Regional plant-protection services need a remote-controlled tracked orchard sprayer. They lend it to growers whose rows are too steep, soft or low for a tractor. The operator must stay out of the drift. The services buy jointly by tender, so every machine must pass the same acceptance tests, and district workshops must keep it running with ordinary tools.

It works in mud, dust and copper-based mixes, under low branches, and is hosed down daily. A dead machine must be towable with its tank full. Fuses and power controls must be reachable in the field without emptying the tank.

The maker is an agricultural machinery builder with welding, machining, sheet work, painting and assembly. It has suppliers for castings, forgings, mouldings, extrusions, rubber, electronics, hydraulics, engines and drives.

| Need | Target or limit |
|---|---|
| Quantity | 200 a year |
| Tank | 400 l, filled to 380 l |
| Spraying per fill | at least 20 min |
| Reach, each side | at least 7 m |
| Speed on the level | at least 2.5 km/h |
| Sustained climb, full | 20° |
| Rated traction power | 3 kW in all; if electric, 48 V |
| Return if the spraying plant fails | 1 km on the level |
| Mean ground pressure, full | at most 35 kPa |
| Length, width, height | at most 2.2, 1.1, 1.25 m |
| Dry mass | at most 700 kg |
| Electrical enclosures | IP44 |
| Moving machinery | guarded to ISO 13857 |
| Loss of radio | travel and spray stop within 1 s |
| Nozzles held in stock | M14 x 1.5 thread |
| Tank drain | G3/4 thread |

---

**What the hill and the trees ask**

I estimate 520 kg dry. With 400 kg of liquid and 60 kg in reserve, I size the drive for 980 kg. A 20° climb needs 980 x 9.81 x sin 20° = 3.3 kN. Rolling drag in soft ground I take as a tenth of the weight. On a sprocket of 105 mm pitch radius this makes about 50 N m a side on the level and 220 N m on the climb. A spot turn I estimate at 195 N m.

Ten nozzles at 1.6 l/min use 16 l/min, so 380 l lasts 24 minutes. For the reach I aim at 4.2 m³/s of air.

**Two sources of power**

Fan and pump take about 5 kW. From batteries alone, one 24-minute fill would use 2 kWh. A 64 kg lead-acid pack holds 4 x 12 V x 58 Ah = 2.8 kWh, and only about half of that should be used, so it would not finish one fill.

An engine driving tracks and fan together leaves the machine stranded when it stops. I therefore let a petrol engine drive fan, pump and generator, and move the tracks from the battery. Level travel takes 2 x 50 N m x 8.4 rad/s = 0.84 kW at the sprockets, or about 1.1 kW from the pack. One kilometre then uses 0.35 kWh.

The engine gives 8.1 kW. I estimate fan 3.1, pump 1.9, generator 1.8 and belts 0.4, which makes 7.2 kW, or 89% of its rating; whether it holds this in summer heat is to be tested.

**Stacking it under the branches**

Liquid is the largest load, so the tank stands over the tracks, with the engine bay and fan behind it. The batteries lie in a belly tub between the tracks. Set behind the tank instead, one row of them between the skid's side tubes would add 223 mm and stretch the 1,986 mm machine to 2.21 m, past the limit. They would also lie higher.

The tub is folded from 3 mm S235. Side plates, beams and rails are laser-cut plate and sawn tube, welded in a jig. At 200 a year this needs no press tools.

Engine, pump and fan sit on a separate tube skid, built on the bench. Slotted shims fill the 3 mm left where the two weldments nest.

**Tracks and their drive**

Two bought rubber tracks, 180 mm wide, carry the machine on five rollers a side. The contact is 868 mm long, so the mean pressure is 9.6 kN / (2 x 0.868 x 0.18 m²) = 31 kPa.

Each side has a 1.5 kW, 3,200 rpm motor and a 40:1 reducer. That gives 165 N m rated and 400 N m peak, and the reducer is good for 420. At 80 rpm, eleven teeth of 60 mm pitch give 3.2 km/h. The 12 N m motor brake could hold 480 N m at the sprocket, so the reducer's 420 is the limit.

A gearmotor bolted rigidly to the tub would have to line up with two bearings after welding. Mine rides on the drive shaft, and a slotted arm on a rubber bush takes the reaction: 400 N m / 0.319 m = 1.25 kN.

The 30 mm C45 shaft has a bearing on each side of the sprocket, 163 mm apart. At peak it carries 3.8 kN of pull, about 2 kN of track tension and the arm's 1.25 kN. At the key seat this gives some 112 MPa in bending and 81 MPa in torsion, or 180 MPa combined, against a yield of about 305 MPa for normalised C45. The bending reverses at every turn, so fatigue at the key seat has still to be worked out.

Road rollers and idlers are cast iron, because their grooved or webbed shapes would waste bar. Sleeves and spacers carry the axle nuts' clamp load past the bearing balls.

**Moving air through a low machine**

The 620 mm duct with a 200 mm hub passes 4.2 m³/s at 16 m/s. A 500 mm duct would need 26 m/s and put about 250 Pa more into velocity. That is 1 kW, more than the engine has spare. The chosen fan still keeps the height at 1,130 mm.

Nine moulded PA6-GF30 blades stand between two turned aluminium discs, with 5 mm at the tips. Copper mixes pit bare aluminium, so the discs must be anodised and sealed. At 1,800 blades a year a mould suits the twisted aerofoil. A spun cone, welded to the back plate, turns the air outward and carries the rear bearing.

The back plate is bolted to the skid only at its foot. The hood therefore braces its top, and two straps tie the hood's hoop to the tank. I estimate that it nods at 25 Hz, against 0.88 m/s / 0.06 m = 15 Hz from the track. This is to be tested. The engine fires at 3,600 / 120 = 30 Hz, which is nearer, so the shake it causes must be worked out before release. The machine must not be driven without hood and tank.

**One belt train**

A centrifugal clutch lets the engine start unloaded. Two A-section belts, 100 to 150 mm, turn the fan at 2,400 rpm. From its shaft, 80 to 241 mm gives the pump 800 rpm, and 150 to 100 mm gives the generator 3,600 rpm. The pump has its own electric clutch, so charging goes on with an empty tank. Slots under each unit set its belts.

Below the belts the skid alone would leave a gap of 102 mm, so a 2 mm floor with 8 mm holes is welded into it. The clutch drum turns only 85 mm inside the skid's edge; a slotted guard, bolted to the back plate, covers that side.

**A tank that drains, stirs and carries**

The tank is folded and TIG-welded from 1.5 mm 304, which suits the mixes and the daily wash. A moulded plastic tank would need a large mould, and could not take the welded studs that brace the hood. Two baffles damp the liquid's surge.

The pump draws from a sump through a dip tube. It gives 38 l/min, and the 22 l/min that the nozzles leave returns through twelve jets that sweep the floor. The nozzle nipples are M14 x 1.5 and the drain is G3/4.

**Cables, hoses and stopping**

Controllers, contactor, converter and charge regulator lie on a drawer. It comes 450 mm out of the tub's front after ten screws, and hanging cable loops let it out. The main fuse is changed from outside. The suction hose is looped and the return hose bowed, so the pump can slide.

The board's plugs are keyed by their number of ways, so 12 V cannot reach the 5 V servo. The stop button cuts the contactor, both controllers, the valves and the pump clutch. A pull handle frees both track brakes for towing, and its switch keeps the drives off. Each tow eye has 204 mm² beside its hole, which yields at 48 kN.

**Assembly and service**

Weld and coat the chassis, then fit shafts, gearmotors, wheels and tracks. Bolt on the loaded skid, then the fan unit, guards and hood. Lower the batteries and hatch through the skid, then the tank. Slide in the drawer last.

Batteries and gearmotors can be reached only with the empty tank lifted off. I accept this in return for the short, low layout. The engine's mounting nuts lie under its overhanging parts and need an open spanner. Other screws take common spanners, hexagon keys or screwdrivers; the wheel bearings and the torque arms' rubber bushes have to be pressed in.

**Check against the brief**

- Quantity: the processes suit 200 a year; the hours per machine are still to be worked out.
- Tank: met; the section holds about 405 l, and 380 l is marked in the basket.
- Spraying per fill: met, 24 min.
- Reach: to be tested.
- Speed: met, 3.2 km/h.
- Sustained 20° climb: missed. The 220 N m, like the 195 of a spot turn, is over the rated 165, so the motors bear it for minutes before the controllers derate. About 13° can be held. Before release, motors and controllers must be chosen that hold 220 N m a side without a time limit, at the same 1.5 kW and so at 3,200 x 165 / 220 = 2,400 rpm, and still reach 3,200 rpm under the light load of level ground. They will be larger, so their room and cooling in the tub have to be worked out; the drag in soft ground, which I only assumed for the 220 N m, is to be measured before they are chosen. The fan also overhangs the last roller by 800 mm, so tipping with an empty tank is to be tested.
- Traction: met, 2 x 1.5 kW at 48 V.
- Return of 1 km: met by calculation from a full pack, 0.35 of 1.4 usable kWh; the charge left after a hilly fill is to be measured.
- Ground pressure: met as a mean, 31 kPa; it is higher under each roller.
- Size: met, 1,986 x 1,000 x 1,130 mm.
- Dry mass: met on the estimate of 520 kg; to be weighed.
- IP44: to be tested, with gaskets, filter and cowl fitted; it covers only splashes, so daily hosing needs its own test.
- Guarding: met at the fan only as drawn, with 10 mm gaps, which ask 80 mm, and rings 81 mm or more from the blades. That leaves nothing for tolerance, so both guards need gaps under 8 mm, which ask 20. Missed at the engine clutch, the belts and the tracks: the clutch's belt entry is roofed, its outer side is guarded and a floor shuts off the belts from below, but clutch and belts can still be reached past the engine and the pump, and the tracks run on to sprockets and rollers without guards. The fan has no brake and coasts. Before release, bolted mesh must close in the clutch and belts on every side still open, and fixed covers must shut off the places where the tracks run on to sprockets and rollers. The mesh has to be shaped round the hot silencer and the slide of engine and pump, the covers round the idler's travel. The clutch's cooling, the room for mud and whether the fan has run down before a guard can be unbolted are to be tested.
- Loss of radio: to be tested.
- Operator out of the drift: the receiver's rated 300 m allows it; range among trees is to be tested.
- Nozzle and drain threads: met.
- Field access with a full tank: met for the fuse and power controls.
- Towing when dead: brake release to be tested; the eyes are ample for the 4.2 kN of a full machine on 20°.

The model doesn't yet have the changes required before release: it still has the motors and controllers rated for 165 N m a side, and lacks the closer fan guards, the discs' anodising, the mesh on the sides of clutch and belts that are still open and the fixed covers at the tracks.

design.py (build123d, millimetres) builds the pieces and their assembly, and ends with product, the parts list, where each made piece names the folder of its shop programs. Its other words: bodies: what moves as one, the first standing still; joins: how the copies of a body hold; joints: a tree, each at 0 in the pose drawn; after: joints that move first; holds_by: the pair that keeps a setting, or hand, or load; stops: copies that meet at the end of a range; couples: gears, screws, belts and cables; rolls: how it runs on the floor; cables: drawn only; order: each copy with the way it comes from, and how far; show: about six seconds of the product at work; comes_out: pulls right out; along: threaded on before the wire is fixed; in_place: wound, tied or threaded where it sits; carries: the load of its use; yearly: how many are made in a year; spec: the ratings, loads, sizes and flows of such a product; turn: leaves its place by turning; drives: what moves each axis; tools: tool points with their payload; unit: two parts of one bought reducer or screw. Part 1 of 6:

FILE: design.py
"""Remote-controlled tracked orchard sprayer, petrol-electric; its tank holds 400 litres and is filled to 380.

x runs from the front rail to the fan, the left side is -y, z is up.
"""
import math
from functools import cache

from build123d import *


# Rail frame and deck
TUBE, TUBE_WALL = 30, 2
FRAME_L = 1490
FRAME_W = 1000
RAIL_LOW, RAIL_TOP = 398, 615
RAIL_POST_X = 510  # the middle posts, from each end
FRONT_POST_Y = 425
BUMPER_L, BUMPER_H, BUMPER_T = 90, 22, 3
FENDER, FENDER_T, FENDER_RISE = (36, 970, 18), 1.5, 12  # along the front rail, and proud of it
TOW_AT, TOW_R, TOW_HOLE, TOW_END, TOW_T = (30, 350), 30, 26, 160, 6  # an eye bears 48 kN
DECK_Z, DECK_T = 425, 2
DECK_BEARER_X = (555, 1050)
HATCH_X, HATCH_HALF, HATCH_LAP, HATCH_T = (105, 1015), 250, 28, 1.5
HATCH_GASKET_T, HATCH_SQUEEZE = 4, 1.2  # closed-cell foam
HATCH_SIDE_X, HATCH_END_X, HATCH_END_Y = (110, 220, 340, 460, 590, 700, 820, 940), (85, 1029), (-180, -60, 60, 180)  # its screws
SCUPPER_X, SCUPPER_D = (200, 900), 16  # what is spilt on the deck runs off beside the tub
NUT_HOLE = {5: 6.4, 6: 8.7, 8: 10.5}  # for self-clinching nuts M5 and M6, and weld nuts M8 to DIN 929
CRUSH_HOLE, CRUSH_D = 16.2, 16  # sleeves where bolts pass through tubes, welded and dressed flush
PRESS_TIGHT = 0.04  # bought bushes and collars in seats reamed to H7
CABLE_HOLES, DECK_GLAND_D, GLAND_ROOM = ((1140, 128), (1140, 170), (1103, 149)), 25, 48

# Belly tub
TUB_X, TUB_HALF, TUB_Z, TUB_T = (92, 1170), 260, 100, 3
TUB_NOSE = 58  # a ramp at 45 degrees, behind the tracks at every height
CROSS_X, CROSS_Z, CROSS, CROSS_WALL = (600, 985), 165, 60, 4
TRAY_X, TRAY_HALF, TRAY_Z, TRAY_T, TRAY_AIR = (88, 450), 232, 308, 3, (130, 115, 60, 170)  # the electrics lie on a drawer; x, y and size of its air windows
DRAWER_ROOM, DRAWER_Z, DRAWER_OUT = 3, (302, 379), 450  # its opening in the tub's front, and how far its cables let it out
PANEL_HALF, PANEL_Z, PANEL_GASKET_T, PANEL_SCREW_STEP, PANEL_SCREW_Z = 256, (282, 396), 6, 123, (292, 388)  # its front, on closed-cell foam
RUNNER_X, RUNNER_W, RUNNER_H, RUNNER_T = (105, 470), 30, 22, 2
HOOK_L, HOOK_H, HOOK_T, HOOK_Y, HOOK_ROOM = 30, 20, 3, 215, 0.5  # the drawer's rear edge runs under two hooks
ISOLATOR_AT, ISOLATOR_D, ISOLATOR_SCREWS, CHARGER_AT = (0, 344), 50, 70, (215, 344)  # y, z in the drawer's front
FUSE_AT, FUSE_SCREWS, FUSE_STUDS, FUSE_BUSH = (142, 344), 84, 40, 16  # the main fuse is changed from outside
BREAKER_AT, BREAKER_HOLE, STAND_BREAKER_AT = ((-70, 344), (70, 344)), 12.4, (68, 100)
COOLER_Z, COOLER, COOLER_T, COOLER_SCREWS = 330, 120, 38, 105  # the fan that cools the tub draws through its rear wall
VENT_R, VENT_SLOT, VENT_STEP, TUB_DRAIN = 56, 6, 11, (1140, 10)
FILTER, FILTER_T, FILTER_BACK = 132, 22, 3  # over the fan's grille
COWL_Z, COWL_W, COWL_DEEP, COWL_T, OUTLET_SLOT, OUTLET_SLOT_Z = (208, 276), 400, 16, 2, 120, 253  # the air leaves under this cowl
BATTERY = (151, 223, 176)  # 12 V 58 Ah traction block
BATTERY_GAP, BATTERY_TRAY_T, BATTERY_TRAY_H = 10, 2, 25
CLAMP_W, CLAMP_H, CLAMP_T, CLAMP_PAD_T, CLAMP_SQUEEZE = 40, 20, 3, 10, 3  # a channel, bolted tight on two pillars, presses through firm foam

# Running gear: rubber track 180 x 60 x 48
TRACK_Y, TRACK_W, TRACK_T, TRACK_LINKS = 370, 180, 14, 48
TREAD_H, GUIDE_H = 14, 18
SPROCKET_X, SPROCKET_Z, SPROCKET_TEETH = 195, 198, 11
SPROCKET_ROOT, SPROCKET_TIP, SPROCKET_T = 98, 116, 15
ROLLER_X, ROLLER_STEP, ROLLERS, ROLLER_D = 298, 217, 5, 130
IDLER_X, IDLER_D, CARRIER_D = 1290, 188, 76
IDLER_BACK, IDLER_ON = 36, 14  # travel of the idler's axle, to fit the track and to tighten it
WHEEL_W, WHEEL_GROOVE, WHEEL_WAIST, WHEEL_BORE, FLANK_ANGLE, CAST_DRAFT = 100, 60, 54, 40, 8, 3
IDLER_RIM, IDLER_WEB, IDLER_HUB = (20, 10), 10, 64  # the rim, wide and deep, runs between the guide lugs
CARRIER_WAIST, CARRIER_BORE = 38, 30
CARRIER_TAB, CARRIER_FOOT, CARRIER_BOLTS = 42, (72, 110), (52, 88)  # its bracket is bolted on the beam
BEARING_BORE, BEARING_D, BEARING_W, BEARING_RING = 20, 47, 14, 28.6  # 6204-2RS
SEAT_D, SEAT_DEEP = 46.98, 14.1  # N7; deeper than the bearing, so the axle's nuts put no load through the balls
AXLE_D, AXLE_THREAD, AXLE_END = 19.98, 16, 21
SLEEVE_D, SLEEVE_BORE = 28, 21  # sleeve and spacers bear 80 kN; the axle nuts, at 150 N m, give 47
SHIM_T = 0.5  # shim rings to DIN 988, picked to fill the welded gap between the side plates
PLATE_T, PLATE_GAP, BEAM_Z, BEAM_X, BEAM_T = 5, 130, 200, (323, 1105), 4
NOSE_R, LOBE_R, NOTCH_Z, NOTCH_HALF, TAIL_X = 66, 52, 84, 76, 1335
BRACE_X = (275, 375)  # ties the inner side plate's nose to the tub
TIE_Z, TIE_W, TIE_TAB = 117, 40, 14
BLOCK_X, BLOCK_H, BLOCK_L, WINDOW_H = 1205, 40, 20, 22  # the adjuster's block bridges the window in the side plate
ADJUSTER_L, ADJUSTER_OUT = 90, 14  # the screw stands off the plate, so a ring spanner goes over head and nut
AXLE_BLOCK, AXLE_BLOCK_T, AXLE_BLOCK_BORE = 32, 22, 20.5  # what the screw pushes

# Track drive
SHAFT_D, SHAFT_FIT, COLLAR_D, COLLAR_L = 30, 29.98, 38, 12
HUB_D, HUB_L, HUB_FLANGE, HUB_FLANGE_T, HUB_PCD, HUB_BOLTS = 50, 60, 110, 12, 84, 6
KEY_W, KEY_H, KEY_DEEP, KEY_RISE, KEY_L, DRIVE_KEY_L = 8, 7, 4, 3.3, 50, 70  # DIN 6885
SMALL_KEY = (6, 2.8)  # width, and depth in the hub, DIN 6885
END_WASHER_D, END_WASHER_T, TAP_DEEP, DRIVE_SPACER = 42, 8, 28, (45, 31)
UCFC_D, UCFC_PCD, UCFC_PILOT, UCFC_T, UCFC_INSERT = 125, 100, 80, 10, 11.5  # round flanged bearing unit UCFC206
INSERT_ENDS = (-15.9, 22.2)  # the inner ring of an insert UC206, from its balls
REDUCER_HALF, REDUCER_W, REDUCER_SLEEVE, REDUCER_RATIO = 86, 120, 128, 40
REDUCER_GAP, SHAFT_HOLE, SHAFT_SEAL, SHAFT_SEAL_T = 7, 56, (140, 114), 10  # the reducer rides on the shaft; only a foam ring meets the tub's wall
TORQUE_PIN, TORQUE_ARM_R, TORQUE_ARM_WEB, TORQUE_ARM_T, TORQUE_SLOT = (510, 146), (62, 18), 18, 5, 19  # 400 N m put 1.25 kN on the pin
BUSH, BUSH_L, TORQUE_LUG_R, TORQUE_LUG_T = (10, 25), (24, 20), 24, 12  # rubber-metal bush: inner, outer sleeve
MOTOR_RISE, MOTOR_D, MOTOR_X = 30, 110, (112, 275, 330)
MOTOR_FLANGE, MOTOR_FLANGE_T, MOTOR_BOLTS, MOTOR_PILOT, MOTOR_SHAFT = 118, 10, 99, 80, 19
LEVER_X, LEVER_L, RELEASE_STROKE, RELEASE_L, BOWDEN_D, BOWDEN_OFF, BOWDEN_BEND = 295, 100, 16, 38, 5, 3.5, 45  # the brakes' hand release
GRUB_AT, GRUB_ANGLES = 17, (60, 180)  # set screws in the bearing units' inner rings

# Skid
SKID_HALF, SKID_FRONT, SKID_BOLT_X, SKID_TAB_T = 411, 45, (95, 406), 4
PACKER, PACKER_T = 28, 3  # room between weldments that nest, filled with shims to suit
SKID_CROSS_X, REAR_BEARER_X = (1065, 1260, 1485), 1475
TANK_BEARER_X, TANK_BEARER_W, TANK_BEARER_T = (280, 520, 760, 1000), 40, 2  # they lift off with the hatch
ENGINE_PLATE_X, ENGINE_PLATE_T = (1052, 1490), 5
MOUNT_SLOT, MOUNT_EYE, MOUNT_EYE_AT = 36, 25, 38  # keyholes: the bolts of engine and pump go in from above
KEEPER_W, KEEPER_T, KEEPER_GAP = 76, 2, 6  # strips under their heads let them drop 1 mm, so 3 of the square neck stay in the slot
PAD_L, PAD_T = 740, 3
ARM_Y, HANGER_BOLT_Z, ARM_Z, ARM_END, POST_X, POST_MITRE = 200, 395, 275, 1968, 1928, 40

# Tank and hood
TANK_HALF, TANK_KNEE, TANK_TOP, SHOULDER, TANK_T = 410, 850, 1000, 52, 1.5
TANK_X = (42, 20, 230, 1045)  # the front at floor, knee and top; the rear edge
TANK_WALL_X, BELLY_SET = 1020, 3
BAFFLE_X, BAFFLE_H, BAFFLE_FLANGE, BAFFLE_NOTCH = (360, 700), 340, 30, 45
FILL_Z = 948  # 380 litres, which leaves 7 % of air; marked in the basket
RIB_Y, RIB_W, RIB_T, RIB_SHORT = 140, 30, 2, 20  # inside both end walls
LID_X, LID_D, LID_RING_D, LID_HOLE, LID_RING_T = 718, 345, 390, 322, 3
LID_PIN, LID_OPEN = (214, 32), 115
LID_SEAT_T = 3  # a backing ring, seal welded, keeps the gasket's face flat across the tank's seam
LID_STUDS, LID_STUD_R, LID_GASKET_T = 12, 184, 6  # welded on, so no hole enters the tank; closed-cell foam
WELD_STUD, STOP_RING, LID_STOP_L = (5, 16, 6.5, 1), (8, 5.3), 6  # ISO 13918 PT; the nuts close on sleeves, which set the foam's squeeze
PIPE_Y, SUCTION_Z, RETURN_Z = 320, 485, 620
SUMP_X, SUMP_D, SUMP_WALL, SUMP_L = 640, 76.1, 2, 24  # it stays above the deck
DIP_D, DIP_WALL, DIP_BEND, DIP_UP, DIP_LEAD, DIP_TOP = 22, 1.5, 44, 8, 80, 545  # the pump draws from the sump's floor
DRAIN_X, DRAIN_UP, DRAIN_NECK, DRAIN_L, DRAIN_THREAD = 920, 12.5, 23.8, 22, 14  # in the right wall, over the deck and inside the rail
SPARGE_LEAD, SPARGE_BEND, SPARGE_END = 100, 60, 110  # the regulator's return stirs the tank through this pipe
JET_D, JET_X, JET_STEP, JET_PAIRS = 2.5, 140, 130, 6  # 22 l/min leaves twelve jets at 10 m/s
SOCKET_L, SOCKET_HOLE, G34, G34_PITCH = 32, 30, 26.441, 1.814  # G3/4, ISO 228
SOCKET, SPIGOT = (36, 10, 19), (26, 8, 12)  # collar, its height, bore
SPIGOT_L, SPIGOT_HOLE, G12 = 26, 20, 20.955  # the return: G1/2, ISO 228
CHECK_L, CHECK_DEEP, RETURN_BOW, RETURN_BEND = 52, 12, 25, 70  # its check valve, and the slack in its hose
TANK_FOOT_Y, TANK_FOOT_X, TANK_FOOT_W, TANK_FOOT_T, LUG_Y, LUG_T = 100, 1090, 40, 3, 340, 8
TANK_HOLE, TANK_WASHER, LUG_SLEEVE_D = 15, (26, 5), 20  # each of the tank's four bolts has 3.5 mm of room all round
HOOP_X, HOOP_W, HOOP_T, HOOP_FOOT, HOOP_BOLT = 1073, 42, 4, 50, (1086, 372)
ANCHOR_X, ANCHOR_W, ANCHOR_T = (1024, 1056, 1072, 1089), 40, 3  # two cranked straps tie the hoop to the tank, so the hood braces the fan unit's top
ANCHOR_PAD_T, ANCHOR_STUD_X, ANCHOR_STUD = 4, 1036, (8, 20, 9, 1)  # their studs, ISO 13918 PT, hang on pads under the tank's rear edge
HOOD_X, HOOD_T, HOOD_LIP, HOOD_WINDOW = 1050, 1.5, 15, (1386, -15, 176, 220)
HOOD_SCREW_Y, HOOD_SCREW_UP, HOOD_REAR_BOLT = 240, 58, (80, 990)
FLAP_HINGE_X, FLAP_OPEN, FLAP_END, HOOD_FLANGE = (1214, 1368), 224, 3, 32  # the left shoulder swings up to refuel
HINGE_L, HINGE_D, HINGE_T, HINGE_LEAF = 50, 6, 1.5, (32, 50)  # the hinges' leaves lie inside, the pin outside; fixed, moving leaf
RIVET_D, RIVET_HOLE, HOOD_RIVETS, FLAP_RIVETS = 4, 4.1, ((-16, 24), (16, 24)), ((-8, 24), (8, 24), (0, 42))  # along the pin, and from it
LATCH_HOLE, LATCH_SLOT, FLAP_REST, MAGNET = 15, (18, 8), (30, 26, 3), (20, 5)  # a quarter-turn stud at the front, a magnet at the rear
CHEEK_X, CHEEK_Z, CHEEK_T, CHEEK_BOLT_Z = (1012, 1094), (492, 800), 3, (514, 780)

# Engine bay
ENGINE_X, ENGINE_Y, CRANK_H, CRANK_D = 1470, -250, 133, 25  # the flange round the shaft
ENGINE_FEET = [(x, y) for x in (-175, -85) for y in (-78, 118)]
PUMP_X, PUMP_Y, PUMP_H, PUMP_OUT_Z = 1380, 175, 130, 640
PUMP_FEET = [(x, y) for x in (-74, 74) for y in (-87, 91)]  # a socket reaches each from above
PUMP_SHAFT, PUMP_FACE, PUMP_PAD, PUMP_PAD_BOLTS, COIL_PLATE_T, PUMP_HUB = 24, 90, 116, 96, 3, (96, 137)  # its clutch
GENERATOR_X, GENERATOR_Y, GENERATOR_Z, GENERATOR_BOLTS = 1505, 200, 845, 92
HAT_HALF, HAT_FLANGE, HAT_W, HAT_T, HAT_BOLTS = 70, 108, 140, 4, (84, 186)
BELT_W, BELT_H, BELT_RISE, BELT_ANGLE, GROOVE_DEEP = 13, 8, 3.3, 40, 12  # section A, ISO 4184
GROOVE_ANGLES, GROOVE_LIMIT = (34, 38), 118  # up to and over this datum diameter, ISO 4183
CLUTCH_PD, FAN_PD, FAN_SMALL_PD, PUMP_PD, GENERATOR_PD = 100, 150, 80, 241, 100
ENGINE_BELT_X, GENERATOR_BELT_X, PUMP_BELT_X = (1545, 1561), 1529, (1492, 1508)
PULLEY_X, PULLEY_STEP_X = (1482, 1571), 1519
GENERATOR_WASHER_D, GENERATOR_WASHER_T = 30, 6
GENERATOR_PULLEY_X, GENERATOR_SHAFT, GENERATOR_HUB = (1511, 1539), 20, 44
STARTER_BATTERY, STARTER_BATTERY_X, STRAP_T = (87, 150, 110), 1168, 2
BOX_X, BOX_Y, BOX_Z, BOX, BOX_T = 1195, 253, 750, (180, 200, 100), 1.5
BOX_GASKET_T, BOX_SQUEEZE, SEAL_T = 4, 1.3, 1
PILLARS, STAND_T, STAND_FLANGE, STAND_WINDOW = (150, 170), 2, 45, (100, 130)
STAND_FOOT_Y, STAND_FOOT_T, STAND_BOLTS = (-53, 39), 5, [(x, y) for x in (-60, 35) for y in (-28, 24)]
GLAND_X, GLAND_UP, GLAND_D = (-39, -13, 13, 39), (18, 44), 16
BOARD, BOARD_T, BOARD_HOLES, BOARD_UP, STANDOFF_L = (120, 90), 1.6, (110, 80), -5, 10
PLUG_ROWS, STOP_PLUG, KEY_PLUG, RADIO_PLUG = (-35, -22), (-25, 38), (-53, 0), (0, 38)  # on the board
RECEIVER_AT, RECEIVER_HOLES = (0, 68), 64
STOP_AT, KEY_AT, AERIAL_AT, RELEASE_AT, PANEL_HOLE = (25, 20), (25, -50), (-50, 45), (-68, 100), 22.3
VALVE_Z, VALVE_SCREWS = 500, (45, -30)
BELT_GUARD_X, BELT_GUARD_EDGE, BELT_GUARD_T = 1533, (-324, 634), 3  # over the engine's belts
BELT_GUARD_RISE, BELT_GUARD_L, BELT_GUARD_TAB, BELT_GUARD_BOLTS = 26, 300, (40, 26), (60, 260)
PUMP_GUARD_X, PUMP_GUARD_Y, PUMP_GUARD_Z, PUMP_GUARD_T, PUMP_GUARD_BOLTS = 1476, (358, 399), (480, 830), 2, (376, (540, 760))
PUMP_GUARD_REACH = (292, 738)  # above the pump's shield the guard reaches in to the generator
CLUTCH_GUARD_REACH, CLUTCH_GUARD_SLOT, CLUTCH_GUARD_STEP = 342, (120, 8), 16  # slots 8 wide ask 20 mm behind them (ISO 13857)
BELT_FLOOR, BELT_FLOOR_X, BELT_FLOOR_T, BELT_FLOOR_HOLE = (394, 35), (1491, 1626), 2, 8  # half its width, and the height of its edges
SHIELD_Y, SHIELD_Z, SHIELD_ROOF, SHIELD_ROOF_Y, SHIELD_T = (-125, 210), (6, 272), 49, (-75, 165), 2  # from the pump's foot

# Fan unit
FAN_Z, PLATE_R, BACK_X, BACK_T, OUTLET_X, OUTLET_T = 690, 440, 1632, 3, 1740, 2
PLATE_SIDE, PLATE_FOOT, PLATE_ARCH = (385, 400), (290, 245, 285), (150, 340)
DUCT_R, DUCT_T, DUCT_END, FLANGE_R, FLANGE_T, GUARD_BOLT_R = 310, 2, 1955, 340, 3, 326
STAY_R, STAY_D, STAY_PILOT, STAY_DEEP, STAY_ANGLES = 395, 16, 10, 22, (-28, -6, 16, 38, 60)
BACK_BOLT_Y = (140, 330)
CLOSURE_Z, CLOSURE_HALF, CLOSURE_WING, CLOSURE_DROP, CLOSURE_T = 376, 130, 128, 20, 2
CONE_X, CONE_NOSE, CONE_R, CONE_RIM, CONE_T, CONE_BEND = 1760, 84, 190, 204, 2, 8
FAN_RIBS, FAN_RIB_STEP, FAN_RIB_R, FAN_RIB_H, FAN_RIB_T = 7, 48, 325, (92, 30), 2  # they brace the cone and straighten the air
UCF_SIDE, UCF_BOLTS, UCF_T, PILLAR_D, FAN_HOLE = 108, 83, 14, 22, 45  # flanged bearing unit UCF206
FAN_END_D, FAN_END_FIT, IMPELLER_X, IMPELLER_KEY_L = 25, 24.98, 1850, 32
DISC_D, DISC_T, DISC_BOLT_R, BLADES, BLADE_PITCH = 200, 20, 88, 9, 42
ROOT_D, ROOT_HEAD, ROOT_HEAD_R, POCKET = 20, (26, 23), (68, 76), (40, 8.2)
BLADE_SECTIONS = ((103, 84, 5.4, BLADE_PITCH), (150, 90, 5, 31), (220, 100, 4.4, 22), (305, 112, 3.6, 17))  # radius, chord, thickness, pitch
TIP_GAP = 5
GUARD_STEP, GUARD_WIRE, GUARD_EYE_T, GUARD_FROM, THROAT_FROM = 12.8, 2.8, 3, 52, 116  # rings with 10 mm gaps, which ask 80 mm behind them (ISO 13857)
MANIFOLD_X, MANIFOLD_R, MANIFOLD_D, MANIFOLD_WALL, MANIFOLD_HALF = 1688, 345, 20, 2, 51
NOZZLE_MIDDLE, NOZZLE_STEP, STEM_ANGLES = 27, 22, (-6, 38)
NIPPLE_D, NIPPLE_PITCH, NIPPLE_BORE, NIPPLE_IN, NIPPLE_L = 14, 1.5, 7, 5, 32  # M14 x 1.5 sprayer thread
NIPPLE_HOLE = 14.3
STEM_D, STEM_OUT, PLUG_L, NIPPLE_THREAD, RELIEF = 20, 24, 5, 13, 3

# Sizes that follow from these
CLEAR = {4: 4.5, 5: 5.5, 6: 6.6, 8: 9, 10: 11}  # clearance holes, ISO 273
SIDES = (-1, 1)
BAR_Z = DECK_Z - DECK_T
SKID_Z = DECK_Z + TUBE / 2
SKID_TOP = DECK_Z + TUBE
SKID_Y = SKID_HALF - TUBE / 2
HANGER_Y = ARM_Y - TUBE - PACKER_T
TAB_Y = SKID_HALF + PACKER_T + SKID_TAB_T  # the outer face of the tabs that take the skid
HATCH_Z = DECK_Z + HATCH_GASKET_T - HATCH_SQUEEZE
BED_Z = SKID_TOP + ENGINE_PLATE_T
TANK_Z = SKID_TOP + PAD_T
FLOOR_Z, SUMP_Z = TANK_Z + TANK_T, TANK_Z - SUMP_L
SPARGE_Z = FLOOR_Z + BAFFLE_NOTCH
ROLLER_Z = TREAD_H + TRACK_T + ROLLER_D / 2
ROLLER_XS = [ROLLER_X + k * ROLLER_STEP for k in range(ROLLERS)]
TOP_RUN = SPROCKET_Z + SPROCKET_ROOT
IDLER_Z, CARRIER_Z, CARRIER_X = TOP_RUN - IDLER_D / 2, TOP_RUN - CARRIER_D / 2, ROLLER_XS[ROLLERS // 2]
PLATE_HALF = PLATE_GAP / 2 + PLATE_T
OUTER_Y, INNER_Y = TRACK_Y + PLATE_HALF, TRACK_Y - PLATE_HALF
ADJUSTER_TIP = IDLER_X - AXLE_BLOCK / 2
REDUCER_Y = TUB_HALF - TUB_T - REDUCER_GAP - REDUCER_W / 2
TORQUE_Y = REDUCER_Y - REDUCER_W / 2  # the face that carries the torque arm
HUB_Y = TRACK_Y - HUB_L / 2  # the hub's inner end
SHAFT_Y = REDUCER_Y - REDUCER_SLEEVE / 2 + 1  # the drive shaft's inner end
SHAFT_L, COLLAR_AT = OUTER_Y + 34 - SHAFT_Y, HUB_Y + HUB_L - SHAFT_Y
SHAFT_KEYS = (REDUCER_Y - SHAFT_Y, COLLAR_AT - DRIVE_KEY_L / 2 - 5)
DRIVE_SPACER_L = HUB_Y - (INNER_Y - UCFC_INSERT - INSERT_ENDS[0])
REDUCER_SPACER_L = INNER_Y - UCFC_INSERT - INSERT_ENDS[1] - REDUCER_Y - REDUCER_SLEEVE / 2
BATTERY_X = sum(CROSS_X) / 2
BATTERY_Z = TUB_Z + TUB_T + BATTERY_TRAY_T
BATTERY_Y = (BATTERY[1] + BATTERY_GAP) / 2
CLAMP_Z = BATTERY_Z + BATTERY[2] + CLAMP_PAD_T - CLAMP_SQUEEZE
CRANK_Z, PUMP_Z = BED_Z + CRANK_H, BED_Z + PUMP_H
GENERATOR_LEAN = math.degrees(math.atan2(GENERATOR_Z - FAN_Z, GENERATOR_Y))
GAP_X = BACK_X + BACK_T
FAN_SHAFT_X = (PULLEY_X[0] + 1, IMPELLER_X + DISC_T - 1)
FAN_SHOULDERS = (PULLEY_X[1] - FAN_SHAFT_X[0], IMPELLER_X - DISC_T - FAN_SHAFT_X[0])
FAN_KEYS = ((FAN_SHOULDERS[0] / 2, KEY_L), (IMPELLER_X - FAN_SHAFT_X[0], IMPELLER_KEY_L))
STEM_L = MANIFOLD_X - NIPPLE_IN - GAP_X
NOZZLE_ANGLES = [k * NOZZLE_STEP for k in range(-2, 3)]  # from the manifold's middle
HATCH_SCREWS = [(x, s * (HATCH_HALF + 16)) for x in HATCH_SIDE_X for s in SIDES] + [(x, y) for x in HATCH_END_X for y in HATCH_END_Y]
PANEL_X, RUNNER_Y = TRAY_X[0] - TUB_T, TRAY_HALF + DRAWER_ROOM
PANEL_SCREWS = [(k * PANEL_SCREW_STEP, z) for k in range(-2, 3) for z in PANEL_SCREW_Z]
BUMPER_W = FRAME_W / 2 - TUB_HALF - TOW_T
KEEPER_X = (SKID_CROSS_X[1] + TUBE / 2, SKID_CROSS_X[2] - TUBE / 2)
# Each foot of engine and pump: x, y, and the side on which the eye of its keyhole lies
MOUNTS = [(a + x, b + y, -math.copysign(1, y)) for a, b, feet in ((ENGINE_X, ENGINE_Y, ENGINE_FEET), (PUMP_X, PUMP_Y, PUMP_FEET)) for x, y in feet]
ANCHOR_Z = TANK_TOP - TANK_T - ANCHOR_PAD_T
LID_SEAT_Z = TANK_TOP + LID_SEAT_T
LID_Z = LID_SEAT_Z + WELD_STUD[3] + LID_STOP_L - LID_RING_T
# Units on the electrics tray: x, y, distance between their two screws
TRAY_UNITS = {"Motor controller": [(280, -160, 210), (280, 160, 210)], "Contactor": [(395, -55, 84)], "Precharge relay": [(395, 0, 64)], "Precharge resistor": [(396, 55, 86)],
              "Converter": [(230, -55, 96)], "Charge regulator": [(252, 55, 154)]}
BOX_GASKET_Z = BOX_T + BOX[2] - BOX_GASKET_T  # the lid is drawn down on to pillars as long as the box is deep
RIB_L = (TANK_KNEE - TANK_Z - RIB_SHORT, TANK_TOP - TANK_Z - RIB_SHORT)
STRAP_SCREW_X = STARTER_BATTERY[0] / 2 + 22
STARTER_Z = BED_Z + BATTERY_TRAY_T

X, Y, Z = Vector(1, 0, 0), Vector(0, 1, 0), Vector(0, 0, 1)
LOW = (Align.CENTER, Align.CENTER, Align.MIN)
HIGH = (Align.CENTER, Align.CENTER, Align.MAX)


def sin(degrees):
    return math.sin(math.radians(degrees))


def cos(degrees):
    return math.cos(math.radians(degrees))


def tan(degrees):
    return math.tan(math.radians(degrees))


def polar(r, angle, centre=(0, 0)):
    return (centre[0] + r * cos(angle), centre[1] + r * sin(angle))


def facing(point, z, x=None):
    """A place at point whose own z runs along z."""
    return Plane(origin=point, z_dir=z, x_dir=x or (Y if abs(z.X) > 0.9 else X)).location


def span(x, y, z, mode=Mode.ADD):
    """A block between two values on each axis."""
    with Locations((sum(x) / 2, sum(y) / 2, sum(z) / 2)):
        Box(abs(x[1] - x[0]), abs(y[1] - y[0]), abs(z[1] - z[0]), mode=mode)


def rod(start, way, d, length, mode=Mode.ADD):
    """A round boss, or with Mode.SUBTRACT a hole, from start along way."""
    with Locations(facing(start, way)):
        Cylinder(d / 2, length, align=LOW, mode=mode)


def bore(start, way, d, length):
    rod(start, way, d, length, Mode.SUBTRACT)


def hexagon(start, way, flats, length, mode=Mode.ADD):
    with BuildPart(mode=Mode.PRIVATE) as bar:
        with BuildSketch(Plane(facing(start, way))):
            RegularPolygon(flats / 2, 6, major_radius=False)
        extrude(amount=length)
    add(bar.part, mode=mode)


def turned(points):
    """A solid of revolution about z, from the corners (diameter, z) of its section; a third value rounds the corner."""
    with BuildPart() as part:
        with BuildSketch(Plane.XZ) as section:
            Polygon(*[(d / 2, z) for d, z, *_ in points], align=None)
            for d, z, r in (p for p in points if len(p) > 2):
                fillet(section.vertices().sort_by_distance((d / 2, z))[0], r)
        revolve(axis=Axis.Z)
    return part.part


def both_sides(half):
    """A section from its half at positive z."""
    return half + [(d, -z, *r) for d, z, *r in half[::-1] if z]


def ring(outside, inside, length, edge=0.5):
    with BuildPart() as part:
        Cylinder(outside / 2, length, align=LOW)
        Cylinder(inside / 2, length, align=LOW, mode=Mode.SUBTRACT)
        if edge:
            chamfer(part.edges().filter_by(GeomType.CIRCLE).filter_by(lambda e: e.radius > (outside + inside) / 4), edge)
    return part.part


def square_tube(length, w=TUBE, h=TUBE, wall=TUBE_WALL, mitres=(0, 0), holes=()):
    """Tube along x; length on its centre line. holes: (x, way, diameter) through both walls."""
    with BuildPart() as tube:
        with BuildSketch(Plane.YZ.offset(-w)):
            RectangleRounded(w, h, 1.5 * wall)
            RectangleRounded(w - 2 * wall, h - 2 * wall, 0.5 * wall, mode=Mode.SUBTRACT)
        extrude(amount=length + 2 * w)
        for x, mitre, keep in ((0, mitres[0], Keep.TOP), (length, mitres[1], Keep.BOTTOM)):
            split(bisect_by=Plane(origin=(x, 0, 0), z_dir=(cos(mitre), -sin(mitre), 0)), keep=keep)
        for x, way, d in holes:
            bore(X * x - way * w, way, d, 2 * w)
    return tube.part


def folded(plane, points, t, lows, highs, r=None):
    """Sheet folded along points in plane, with the metal on their left and an inside radius r (one thickness).
    lows, highs: its two edges along the plane's normal, one value or one for each point."""
    r, count, normal = r or t, len(points), plane.z_dir
    lows, highs = [v if isinstance(v, (list, tuple)) else [v] * count for v in (lows, highs)]
    corners = [plane.from_local_coords(p) for p in points]
    ways = [(b - a).normalized() for a, b in zip(corners, corners[1:])]
    turns = [0, *[math.degrees(math.atan2(a.cross(b).dot(normal), a.dot(b))) for a, b in zip(ways, ways[1:])], 0]
    backs = [(r + t * (turn > 0)) * tan(abs(turn) / 2) for turn in turns]
    with BuildPart() as sheet:
        for k, way in enumerate(ways):
            start, end, left = corners[k] + way * backs[k], corners[k + 1] - way * backs[k + 1], normal.cross(way)
            run = (end - start).length
            with BuildSketch(Plane(origin=start, x_dir=way, z_dir=left)):
                Polygon((0, -highs[k]), (run, -highs[k + 1]), (run, -lows[k + 1]), (0, -lows[k]), align=None)
            extrude(amount=t, dir=left)
            if turn := turns[k + 1]:
                with BuildSketch(Plane(origin=end + normal * lows[k + 1], x_dir=left, z_dir=way)):
                    Rectangle(t, highs[k + 1] - lows[k + 1], align=Align.MIN)
                revolve(axis=Axis(end + left * (r + t if turn > 0 else -r), normal * math.copysign(1, turn)), revolution_arc=abs(turn))
    return sheet.part


def bent_tube(corners, d, wall, bend):
    """Round tube through its corners, each bent to the radius bend."""
    start, way = Vector(corners[0]), Vector(corners[1]) - Vector(corners[0])
    with BuildPart() as tube:
        with BuildLine() as path:
            FilletPolyline(*corners, radius=bend)
        with BuildSketch(Plane(origin=start, z_dir=way)):
            Circle(d / 2)
            Circle(d / 2 - wall, mode=Mode.SUBTRACT)
        sweep(path=path.wire())
    return tube.part


def pan(length, width, height, t):
    """An open box folded from one blank; the corners close to a weld gap over a relief, and both are welded shut."""
    with BuildPart() as part:
        for plane, a, b in ((Plane.XZ, length / 2, width / 2), (Plane.YZ, width / 2, length / 2)):
            add(folded(plane, [(-a, height), (-a, 0), (a, 0), (a, height)], t, 2 * t - b, b - 2 * t))
            with BuildSketch(plane):
                with Locations((t / 2 - a, height / 2 + t), (a - t / 2, height / 2 + t)):
                    Rectangle(t, height - 2 * t)
            extrude(amount=b - t - 0.2, both=True)
    return part.part


def wraps(circles):
    """For circles (centre, radius) in anticlockwise order: where a band round them meets and leaves each, in degrees."""
    leave = []
    for (a, ra), (b, rb) in zip(circles, circles[1:] + circles[:1]):
        leave.append(math.degrees(math.atan2(b[1] - a[1], b[0] - a[0]) - math.acos((ra - rb) / math.dist(a, b))))
    return [(meet, meet + (end - meet) % 360) for meet, end in zip(leave[-1:] + leave, leave)]


def band(circles, grow=0):
    """The edges of a band round the circles, from where it meets the first."""
    edges, angles = [], wraps(circles)
    for k, ((centre, r), (meet, leave)) in enumerate(zip(circles, angles)):
        if r + grow:
            edges.append(Edge.make_three_point_arc(*[polar(r + grow, a, centre) for a in (meet, (meet + leave) / 2, leave)]))
        following, next_r = circles[(k + 1) % len(circles)]
        edges.append(Edge.make_line(polar(r + grow, leave, centre), polar(next_r + grow, leave, following)))
    return edges


def hull(circles, grow=0):
    return Face(Wire(band(circles, grow)))


def hub_keyway(d, length, w=KEY_W, rise=KEY_RISE):
    """The keyway of a bore along z, on its +x side (DIN 6885)."""
    span((0, d / 2 + rise), (-w / 2, w / 2), (-length, length), Mode.SUBTRACT)


def key_seat(d, at, length, w=KEY_W, deep=KEY_DEEP):
    """The round-ended seat of a key in a shaft along z, on its +x side (DIN 6885 A)."""
    with BuildPart(mode=Mode.PRIVATE) as seat:
        with BuildSketch(Plane(origin=(d / 2 - deep, 0, at), x_dir=Z, z_dir=X)):
            SlotOverall(length, w)
        extrude(amount=2 * deep)
    add(seat.part, mode=Mode.SUBTRACT)


def groove_angle(pitch_d):
    """A bent belt's flanks close up, the more so on a small pulley."""
    return GROOVE_ANGLES[pitch_d > GROOVE_LIMIT]


def v_grooves(pitch_d, places):
    """The corners (diameter, z) of section A grooves, in rising z."""
    top, foot = pitch_d + 2 * BELT_RISE, BELT_W / 2 - GROOVE_DEEP * tan(groove_angle(pitch_d) / 2)
    floor = top - 2 * GROOVE_DEEP
    return [p for z in places for p in ((top, z - BELT_W / 2), (floor, z - foot), (floor, z + foot), (top, z + BELT_W / 2))]


def body_section(grow=0, floor=TANK_Z):
    """The corners (y, z) of the section that tank, hoop and hood share, grown outward."""
    half, knee = TANK_HALF + grow, TANK_KNEE + grow * tan((90 - SHOULDER) / 2)
    top = TANK_HALF - (TANK_TOP - TANK_KNEE) / tan(SHOULDER) + grow * tan(SHOULDER / 2)
    return [(half, floor), (half, knee), (top, TANK_TOP + grow), (-top, TANK_TOP + grow), (-half, knee), (-half, floor)]


def hood_screws(grow):
    """Point and outward way of each screw that holds the hood on the hoop, and last of the flap's latch, on the section grown by grow."""
    y, z = TANK_HALF - HOOD_SCREW_UP * cos(SHOULDER) + grow * sin(SHOULDER), TANK_KNEE + HOOD_SCREW_UP * sin(SHOULDER) + grow * cos(SHOULDER)
    return ([(Vector(HOOP_X, k * HOOD_SCREW_Y, TANK_TOP + grow), Z) for k in (-1, 0, 1)]
            + [(Vector(HOOP_X, s * y, z), Vector(0, s * sin(SHOULDER), cos(SHOULDER))) for s in SIDES[::-1]])


HOOP_GROW = SKID_HALF - TANK_HALF
TANK_LEAN = math.degrees(math.atan2(TANK_X[0] - TANK_X[1], TANK_KNEE - TANK_Z))
DRAIN_AT = Vector(DRAIN_X, TANK_HALF, TANK_Z + DRAIN_UP)
LID_HOLES = [polar(LID_STUD_R, 360 / LID_STUDS * (k + 0.5)) for k in range(LID_STUDS)]
HOOD_GROW, HOOD_BEHIND_HOOP = HOOP_GROW + HOOD_T, HOOP_X + HOOP_W / 2 + 8
HOOD_SECTION, HOOD_TOP = body_section(HOOD_GROW)[1:-1], TANK_TOP + HOOD_GROW
FLAP_PIN = polar((HINGE_D / 2 + HOOD_T + HINGE_T / 2) / sin(SHOULDER), SHOULDER, body_section(HOOP_GROW - HINGE_T / 2)[3])  # y, z
TRACK_PATH = [((SPROCKET_X, SPROCKET_Z), SPROCKET_ROOT), ((ROLLER_XS[0], ROLLER_Z), ROLLER_D / 2),
              ((ROLLER_XS[-1], ROLLER_Z), ROLLER_D / 2), ((IDLER_X, IDLER_Z), IDLER_D / 2)]
STAYS = [(s * STAY_R * cos(a), STAY_R * sin(a)) for s in SIDES for a in STAY_ANGLES]
STEMS = [(s * MANIFOLD_R * cos(a), MANIFOLD_R * sin(a)) for s in SIDES for a in STEM_ANGLES]
UCF_HOLES = [(a * UCF_BOLTS / 2, b * UCF_BOLTS / 2) for a in SIDES for b in SIDES]
MOTOR_HOLES = [(a * MOTOR_BOLTS / 2, b * MOTOR_BOLTS / 2) for a in SIDES for b in SIDES]
GLANDS = [(x, z) for z in GLAND_UP for x in GLAND_X]
UCFC_HOLES = [polar(UCFC_PCD / 2, 90 * k) for k in range(4)]
HUB_HOLES = [polar(HUB_PCD / 2, 360 / HUB_BOLTS * k) for k in range(HUB_BOLTS)]
DISC_HOLES = [polar(DISC_BOLT_R, 360 / BLADES * (k + 0.5)) for k in range(BLADES)]
GUARD_HOLES = [polar(GUARD_BOLT_R, 45 + 90 * k) for k in range(4)]
HAT_HOLES = [polar(a * HAT_BOLTS[0] / 2, GENERATOR_LEAN, polar(b * HAT_BOLTS[1] / 2, GENERATOR_LEAN + 90, (GENERATOR_Y, GENERATOR_Z - FAN_Z))) for a in SIDES for b in SIDES]
BACK_BOLTS = [(s * y, SKID_Z - FAN_Z) for s in SIDES for y in BACK_BOLT_Y] + [(s * HANGER_Y, HANGER_BOLT_Z - FAN_Z) for s in SIDES]
PILLAR_HOLES = [(a * PILLARS[0] / 2, b * PILLARS[1] / 2) for a in SIDES for b in SIDES]
BOARD_MOUNTS = [(a * BOARD_HOLES[0] / 2, b * BOARD_HOLES[1] / 2) for a in SIDES for b in SIDES]
STANDOFFS = [(x, y + BOARD_UP) for x, y in BOARD_MOUNTS] + [(RECEIVER_AT[0] + s * RECEIVER_HOLES / 2, RECEIVER_AT[1]) for s in SIDES]
VENT_HOLES = [(a * COOLER_SCREWS / 2, b * COOLER_SCREWS / 2) for a in SIDES for b in SIDES]
COIL_HOLES = [(a * PUMP_PAD_BOLTS / 2, b * PUMP_PAD_BOLTS / 2) for a in SIDES for b in SIDES]
BELT_GUARD_HOLES = [polar(BELT_GUARD_TAB[1], BELT_GUARD_RISE + 90, polar(along, BELT_GUARD_RISE, BELT_GUARD_EDGE)) for along in BELT_GUARD_BOLTS]
PUMP_GUARD_HOLES = [(PUMP_GUARD_BOLTS[0], z) for z in PUMP_GUARD_BOLTS[1]]
CLUTCH_GUARD_HOLES = [(-y, z) for y, z in PUMP_GUARD_HOLES]
UNIT_SCREWS = [(x + s * apart / 2, y) for units in TRAY_UNITS.values() for x, y, apart in units for s in SIDES]
CARRIER_HOLES = [(a * CARRIER_BOLTS[0] / 2, b * CARRIER_BOLTS[1] / 2) for a in SIDES for b in SIDES]


# ---------------------------------------------------------------- Chassis

@cache
def make_side_plate():
    with BuildPart() as plate:
        with BuildSketch():
            add(hull([((SPROCKET_X, SPROCKET_Z), NOSE_R), ((ROLLER_XS[0], ROLLER_Z), LOBE_R), ((BEAM_X[0], BEAM_Z), 0)]))
            Polygon((ROLLER_XS[0], NOTCH_Z), (ROLLER_XS[-1], NOTCH_Z), (ROLLER_XS[-1], BEAM_Z), (ROLLER_XS[0], BEAM_Z), align=None)
            for x in ROLLER_XS:  # a lobe round each axle
                fore, aft = max(x - NOTCH_HALF, ROLLER_XS[0]), min(x + NOTCH_HALF, ROLLER_XS[-1])
                corners = [((aft, NOTCH_Z), 0)] * (aft > x) + [((x, BEAM_Z), 0)] + [((fore, NOTCH_Z), 0)] * (fore < x)
                add(hull([((x, ROLLER_Z), LOBE_R)] + corners))
            add(hull([((ROLLER_XS[-1], ROLLER_Z), LOBE_R), ((TAIL_X, IDLER_Z - 46), 0), ((TAIL_X, BEAM_Z), 0), ((ROLLER_XS[-1], BEAM_Z), 0)]))
            Polygon((BEAM_X[1] + 14, BEAM_Z), (TAIL_X, BEAM_Z), (TAIL_X, IDLER_Z + 36), (IDLER_X, IDLER_Z + 36), (IDLER_X, IDLER_Z + 58),
                    (BEAM_X[1] + 77, IDLER_Z + 58), (BEAM_X[1] + 14, IDLER_Z + 15), align=None)  # the jaw over the idler's slot
            with Locations((BEAM_X[1], IDLER_Z)):
                Rectangle(BLOCK_X + BLOCK_L - BEAM_X[1], WINDOW_H, align=(Align.MIN, Align.CENTER), mode=Mode.SUBTRACT)
            add(hull([((BLOCK_X, IDLER_Z), AXLE_D / 2 + 0.2), ((IDLER_X + IDLER_ON, IDLER_Z), AXLE_D / 2 + 0.2)]), mode=Mode.SUBTRACT)
            with Locations(*[(x, ROLLER_Z) for x in ROLLER_XS]):
                Circle(AXLE_D / 2 + 0.2, mode=Mode.SUBTRACT)
            with Locations(*[(x + ROLLER_STEP / 2, TIE_Z) for x in ROLLER_XS[:-1]]):
                Rectangle(TIE_TAB + 0.2, PLATE_T + 0.2, mode=Mode.SUBTRACT)
            with Locations((SPROCKET_X, SPROCKET_Z)):
                Circle(UCFC_PILOT / 2 + 0.2, mode=Mode.SUBTRACT)
                with Locations(*UCFC_HOLES):
                    Circle(CLEAR[10] / 2, mode=Mode.SUBTRACT)
        extrude(amount=PLATE_T)
    return plate.part


@cache
def make_beam_top():
    with BuildPart() as top:
        Box(BEAM_X[1] - BEAM_X[0], PLATE_GAP, BEAM_T, align=LOW)
        for x, y in CARRIER_HOLES:
            bore((CARRIER_X - sum(BEAM_X) / 2 + x, y, 0), Z, NUT_HOLE[6], BEAM_T)
    return top.part


@cache
def make_beam_tie():
    with BuildPart() as tie:
        with BuildSketch():
            Rectangle(TIE_W, PLATE_GAP)
            Rectangle(TIE_TAB, PLATE_GAP + PLATE_T)  # the tabs stop half way through the side plates, for a plug weld
        extrude(amount=PLATE_T)
    return tie.part

@cache
def make_carrier_bracket():
    high = CARRIER_Z - BEAM_Z
    with BuildPart() as bracket:
        add(folded(Plane.YZ, [(-PLATE_HALF, high), (-PLATE_HALF, 0), (PLATE_HALF, 0), (PLATE_HALF, high)], PLATE_T, -CARRIER_TAB / 2, CARRIER_TAB / 2))
        with BuildSketch():
            RectangleRounded(*CARRIER_FOOT, 8)
        extrude(amount=PLATE_T)
        for s in SIDES:
            rod((0, s * PLATE_HALF, high), Y * -s, CARRIER_TAB, PLATE_T)
            bore((0, s * PLATE_HALF, high), Y * -s, AXLE_D + 0.4, PLATE_T)
        for x, y in CARRIER_HOLES:
            bore((x, y, 0), Z, CLEAR[6], PLATE_T)
    return bracket.part


@cache
def make_nose_brace():
    with BuildPart() as brace:
        Box(BRACE_X[1] - BRACE_X[0], INNER_Y - TUB_HALF, PLATE_T, align=LOW)
    return brace.part


@cache
def make_adjuster_block():
    with BuildPart() as block:
        Box(2 * ADJUSTER_OUT, BLOCK_H, BLOCK_L)
        bore((0, 0, -BLOCK_L / 2), Z, 12, BLOCK_L)  # M12
    return block.part


@cache
def make_tub():
    lip = TUB_X[0] + TUB_NOSE - 2 * TUB_T
    with BuildPart() as tub:
        add(folded(Plane.YZ, [(-TUB_HALF, BAR_Z), (-TUB_HALF, TUB_Z), (TUB_HALF, TUB_Z), (TUB_HALF, BAR_Z)], TUB_T, lip, TUB_X[1]))
        for y in (TUB_HALF - TUB_T, -TUB_HALF):  # the walls run on beside the nose, and as gussets under the engine
            with BuildSketch(Plane.XZ.offset(y)):
                Polygon((lip, TUB_Z + 2 * TUB_T), (lip, BAR_Z), (TUB_X[0], BAR_Z), (TUB_X[0], TUB_Z + TUB_NOSE), align=None)
                Polygon((TUB_X[1], BAR_Z - 160), (FRAME_L - TUBE, BAR_Z - TUBE), (FRAME_L - TUBE, BAR_Z), (TUB_X[1], BAR_Z), align=None)
            extrude(amount=TUB_T)
        with BuildSketch(Plane.XZ):
            with Locations(*[(x, BAR_Z) for x in DECK_BEARER_X]):
                Rectangle(TUBE + 0.4, 2 * TUBE)
            with Locations(*[(x, CROSS_Z) for x in CROSS_X]):
                RectangleRounded(CROSS + 0.4, CROSS + 0.4, 1.5 * CROSS_WALL)
            with Locations((SPROCKET_X, SPROCKET_Z)):
                Circle(SHAFT_HOLE / 2)
        extrude(amount=TUB_HALF, both=True, mode=Mode.SUBTRACT)
        bore((TUB_DRAIN[0], 0, TUB_Z), Z, TUB_DRAIN[1], TUB_T)
    return tub.part


@cache
def make_tub_front():
    half, toe = TUB_HALF - TUB_T, (TUB_X[0] + TUB_NOSE - TUB_T, TUB_Z + TUB_T)
    with BuildPart() as front:
        add(folded(Plane.XZ, [(TUB_X[0], BAR_Z), (TUB_X[0], TUB_Z + TUB_NOSE), toe], TUB_T, -half, half))
        chamfer(front.edges().filter_by(Axis((0, 0, 0), X + Z)).group_by(Axis.Z)[0], TUB_T + 1)  # clear of the tub's bends
        with BuildSketch(Plane.YZ.offset(TUB_X[0])):
            with Locations((0, sum(DRAWER_Z) / 2)):
                RectangleRounded(2 * RUNNER_Y, DRAWER_Z[1] - DRAWER_Z[0], 2)
            with Locations(*PANEL_SCREWS):
                Circle(NUT_HOLE[5] / 2)
            with Locations((0, OUTLET_SLOT_Z)):
                with GridLocations(OUTLET_SLOT + 8, VENT_STEP, 3, 3):
                    SlotOverall(OUTLET_SLOT, VENT_SLOT)
        extrude(amount=TUB_T, mode=Mode.SUBTRACT)
    return front.part


@cache
def make_tub_rear():
    with BuildPart() as rear:
        with BuildSketch() as outline:
            with Locations((0, TUB_Z + TUB_T)):
                Rectangle(2 * (TUB_HALF - TUB_T), BAR_Z - TUB_Z - TUB_T, align=(Align.CENTER, Align.MIN))
            fillet(outline.vertices().group_by(Axis.Y)[0], TUB_T)
            for rise in range(-4 * VENT_STEP, 5 * VENT_STEP, VENT_STEP):  # a round grille, too fine for a finger
                with Locations((0, COOLER_Z + rise)):
                    SlotOverall(2 * math.sqrt(VENT_R ** 2 - rise ** 2), VENT_SLOT, mode=Mode.SUBTRACT)
            with Locations(*[(y, COOLER_Z + z) for y, z in VENT_HOLES]):
                Circle(CLEAR[4] / 2, mode=Mode.SUBTRACT)
        extrude(amount=TUB_T)
    return rear.part


@cache
def make_cowl():
    """Open below, at x = 0; the fleece mat that is pushed up into it is left off"""
    with BuildPart() as cowl:
        add(pan(2 * (COWL_Z[1] - COWL_Z[0]), COWL_W, COWL_DEEP, COWL_T))
        split(bisect_by=Plane.YZ)
    return cowl.part


@cache
def make_tow_eye():
    with BuildPart() as eye:
        with BuildSketch():
            add(hull([(TOW_AT, TOW_R), ((TOW_END, TOW_AT[1] - TOW_R / 2), 0), ((TOW_END, RAIL_LOW), 0), ((TOW_AT[0] - TOW_R, RAIL_LOW), 0)]))
            with Locations(TOW_AT):
                Circle(TOW_HOLE / 2, mode=Mode.SUBTRACT)
        extrude(amount=TOW_T)
    return eye.part


@cache
def make_cross_tube():
    with BuildPart() as tube:
        add(square_tube(2 * INNER_Y, CROSS, CROSS, CROSS_WALL))
        for s in SIDES:
            bore((INNER_Y + s * BATTERY_Y, 0, 0), Z, STAY_PILOT + 0.2, CROSS)  # for the battery clamps' pillars
    return tube.part


@cache
def make_torque_lug():
    face, flat = CROSS_X[0] - CROSS / 2, CROSS / 2 - 1.5 * CROSS_WALL
    with BuildPart() as lug:
        with BuildSketch():
            add(hull([(TORQUE_PIN, TORQUE_LUG_R), ((face, CROSS_Z - flat), 0), ((face, CROSS_Z + flat), 0)]))
            with Locations(TORQUE_PIN):
                Circle(BUSH[1] / 2, mode=Mode.SUBTRACT)  # H7
        extrude(amount=TORQUE_LUG_T)
    return lug.part


@cache
def make_tray_runner():
    """A Z section, welded to the tub's wall; z = 0 is the face that the drawer slides on."""
    half = (RUNNER_X[1] - RUNNER_X[0]) / 2
    return folded(Plane.YZ, [(TUB_HALF - TUB_T, RUNNER_H), (RUNNER_Y, RUNNER_H), (RUNNER_Y, 0), (RUNNER_Y - RUNNER_W, 0)], RUNNER_T, -half, half)


@cache
def make_tray_hook():
    heel, mouth = RUNNER_X[1] - TRAY_X[1], TRAY_T + HOOK_ROOM
    with BuildPart() as hook:
        with BuildSketch():
            Polygon((DRAWER_ROOM, 0), (heel, 0), (heel, HOOK_H), (-HOOK_L, HOOK_H), (-HOOK_L, HOOK_H / 2), (-HOOK_L / 3, mouth), (DRAWER_ROOM, mouth), align=None)
        extrude(amount=HOOK_T)
    return hook.part


def tray_for(battery):
    return pan(*[v + 4 * BATTERY_TRAY_T for v in battery[:2]], BATTERY_TRAY_H, BATTERY_TRAY_T)


@cache
def make_battery_tray():
    return tray_for(BATTERY)


@cache
def make_starter_tray():
    return tray_for(STARTER_BATTERY)


@cache
def make_battery_clamp():
    half, end = CLAMP_W / 2, (CROSS_X[1] - CROSS_X[0]) / 2
    with BuildPart() as clamp:
        add(folded(Plane.YZ, [(-half, CLAMP_H), (-half, 0), (half, 0), (half, CLAMP_H)], CLAMP_T, -end - TUBE / 2, end + TUBE / 2))
        for s in SIDES:
            bore((s * end, 0, 0), Z, CLEAR[8] + 1, CLAMP_T)
    return clamp.part


@cache
def make_battery_pad():
    """Squeezed by 30 %, it puts 0.9 kN on two blocks, three times their weight."""
    with BuildPart() as pad:
        Box(2 * BATTERY[0] + BATTERY_GAP, CLAMP_W - 4 * CLAMP_T, CLAMP_PAD_T, align=LOW)
    return pad.part


def stay(length):
    """A round bar with a pilot at its welded foot, tapped at its head."""
    with BuildPart() as bar:
        add(turned([(0, -BACK_T), (STAY_PILOT - 1, -BACK_T), (STAY_PILOT, 0.5 - BACK_T), (STAY_PILOT, 0), (STAY_D, 0), (STAY_D, length - 0.5), (STAY_D - 1, length), (0, length)]))
        bore((0, 0, length), -Z, 8, STAY_DEEP)  # M8
    return bar.part


@cache
def make_battery_pillar():
    return stay(CLAMP_Z - CROSS_Z - CROSS / 2)


@cache
def make_deck_bearer():
    return square_tube(FRAME_W - 2 * TUBE)


@cache
def make_rear_bearer():
    return square_tube(FRAME_W - 2 * TUBE, holes=[(FRAME_W / 2 - TUBE + s * SKID_Y, Z, CRUSH_HOLE) for s in SIDES])


@cache
def make_deck():
    with BuildPart() as deck:
        with BuildSketch():
            with Locations((TUBE, 0)):
                Rectangle(FRAME_L - TUBE, FRAME_W - 2 * TUBE, align=(Align.MIN, Align.CENTER))
            with Locations((sum(HATCH_X) / 2, 0)):
                RectangleRounded(HATCH_X[1] - HATCH_X[0], 2 * HATCH_HALF, 10, mode=Mode.SUBTRACT)
            with Locations(*HATCH_SCREWS):
                Circle(NUT_HOLE[5] / 2, mode=Mode.SUBTRACT)
            with Locations(*CABLE_HOLES):
                Circle(DECK_GLAND_D / 2 + 0.2, mode=Mode.SUBTRACT)
            with Locations(*[(REAR_BEARER_X, s * SKID_Y) for s in SIDES]):
                Circle(CLEAR[10] / 2, mode=Mode.SUBTRACT)
            with Locations(*[(x, s * PIPE_Y) for x in SCUPPER_X for s in SIDES]):
                Circle(SCUPPER_D / 2, mode=Mode.SUBTRACT)
        extrude(amount=DECK_T)
    return deck.part


def hatch_outline(hole):
    with BuildSketch() as outline:
        with Locations((sum(HATCH_X) / 2, 0)):
            RectangleRounded(HATCH_X[1] - HATCH_X[0] + 2 * HATCH_LAP, 2 * (HATCH_HALF + HATCH_LAP), 12)
        with Locations(*HATCH_SCREWS):
            Circle(hole / 2, mode=Mode.SUBTRACT)
    return outline.sketch


@cache
def make_hatch():
    with BuildPart() as hatch:
        extrude(hatch_outline(CLEAR[5]), amount=HATCH_T)
    return hatch.part


@cache
def make_hatch_gasket():
    with BuildPart() as gasket:
        with BuildSketch():
            add(hatch_outline(CLEAR[6]))
            with Locations((sum(HATCH_X) / 2, 0)):
                RectangleRounded(HATCH_X[1] - HATCH_X[0], 2 * HATCH_HALF, 10, mode=Mode.SUBTRACT)
        extrude(amount=HATCH_GASKET_T)
    return gasket.part


@cache
def make_electrics_tray():
    with BuildPart() as tray:
        with BuildSketch() as outline:
            with Locations((sum(TRAY_X) / 2, 0)):
                Rectangle(TRAY_X[1] - TRAY_X[0], 2 * TRAY_HALF)
            fillet(outline.vertices().group_by(Axis.X)[-1], 8)
            with Locations(*[(TRAY_AIR[0], s * TRAY_AIR[1]) for s in SIDES]):
                RectangleRounded(*TRAY_AIR[2:], 8, mode=Mode.SUBTRACT)
            with Locations(*UNIT_SCREWS):
                Circle(NUT_HOLE[5] / 2, mode=Mode.SUBTRACT)
        extrude(amount=TRAY_T)
    return tray.part


def panel_outline(hole):
    with BuildSketch() as outline:
        with Locations((0, sum(PANEL_Z) / 2)):
            RectangleRounded(2 * PANEL_HALF, PANEL_Z[1] - PANEL_Z[0], 6)
        with Locations(*PANEL_SCREWS):
            Circle(hole / 2, mode=Mode.SUBTRACT)
    return outline.sketch


@cache
def make_drawer_front():
    pairs = ((ISOLATOR_AT, ISOLATOR_SCREWS, NUT_HOLE[5]), (FUSE_AT, FUSE_SCREWS, NUT_HOLE[5]), (FUSE_AT, FUSE_STUDS, FUSE_BUSH + 1))
    holes = [((y + s * apart / 2, z), d) for (y, z), apart, d in pairs for s in SIDES] + [(at, BREAKER_HOLE) for at in BREAKER_AT]
    with BuildPart() as front:
        extrude(panel_outline(CLEAR[5]), amount=TUB_T)
        for at, d in [(ISOLATOR_AT, ISOLATOR_D + 1), (CHARGER_AT, PANEL_HOLE), *holes]:
            bore((*at, 0), Z, d, TUB_T)
    return front.part


@cache
def make_drawer_gasket():
    with BuildPart() as gasket:
        with BuildSketch():
            add(panel_outline(STOP_RING[0]))
            with Locations((0, sum(DRAWER_Z) / 2)):
                RectangleRounded(2 * RUNNER_Y, DRAWER_Z[1] - DRAWER_Z[0], 2, mode=Mode.SUBTRACT)
        extrude(amount=PANEL_GASKET_T)
    return gasket.part


@cache
def make_side_rail():
    return square_tube(FRAME_L - TUBE, mitres=(-45, 45))


@cache
def make_corner_post():
    return square_tube(RAIL_TOP - RAIL_LOW - TUBE, mitres=(-45, 45))


@cache
def make_rail_post():
    return square_tube(RAIL_TOP - RAIL_LOW - 2 * TUBE)


@cache
def make_bumper():
    return pan(BUMPER_L, BUMPER_W, BUMPER_H, BUMPER_T)


@cache
def make_fender():
    return pan(*FENDER, FENDER_T)


@cache
def make_skid_bracket():
    with BuildPart() as bracket:
        with BuildSketch():
            Polygon((TUBE, 0), (120, 0), (120, TUBE), (69, 115), (TUBE, 115), align=None)
            with Locations((SKID_BOLT_X[0], TUBE / 2)):
                SlotOverall(15, CLEAR[8], mode=Mode.SUBTRACT)
        extrude(amount=SKID_TAB_T)
    return bracket.part


@cache
def make_skid_tab():
    with BuildPart() as tab:
        with BuildSketch() as outline:
            Rectangle(46, TUBE, align=(Align.CENTER, Align.MIN))
            fillet(outline.vertices().group_by(Axis.Y)[-1], 8)
            with Locations((0, TUBE / 2)):
                SlotOverall(15, CLEAR[8], mode=Mode.SUBTRACT)
        extrude(amount=SKID_TAB_T)
    return tab.part


@cache
def make_packer():
    """A slotted shim; it is cut in 1, 2, 3 and 4 mm, and picked to fill the gap."""
    with BuildPart() as packer:
        with BuildSketch():
            RectangleRounded(PACKER, PACKER, 2)
            Circle(CLEAR[10] / 2, mode=Mode.SUBTRACT)
            Rectangle(CLEAR[10], PACKER, align=(Align.CENTER, Align.MAX), mode=Mode.SUBTRACT)
        extrude(amount=PACKER_T)
    return packer.part


# ---------------------------------------------------------------- Running gear

def wheel(outside, hole):
    """A wheel from one half of its outside (diameter, z), with a 6204 seat in each face; the seat's shoulder clears the inner ring."""
    face, shoulder = WHEEL_W / 2, WHEEL_W / 2 - SEAT_DEEP
    half = [*outside, (SEAT_D + 1.6, face), (SEAT_D, face - 0.8), (SEAT_D, shoulder), (WHEEL_BORE, shoulder)]
    half += [(WHEEL_BORE, shoulder - 1), (hole, shoulder - 1)] * (hole < WHEEL_BORE)
    return turned(both_sides(half))


def tread(d):
    """One of two rims that straddle the track's guide lugs."""
    return [(d, WHEEL_GROOVE / 2), (d, WHEEL_W / 2 - 2), (d - 4, WHEEL_W / 2)]
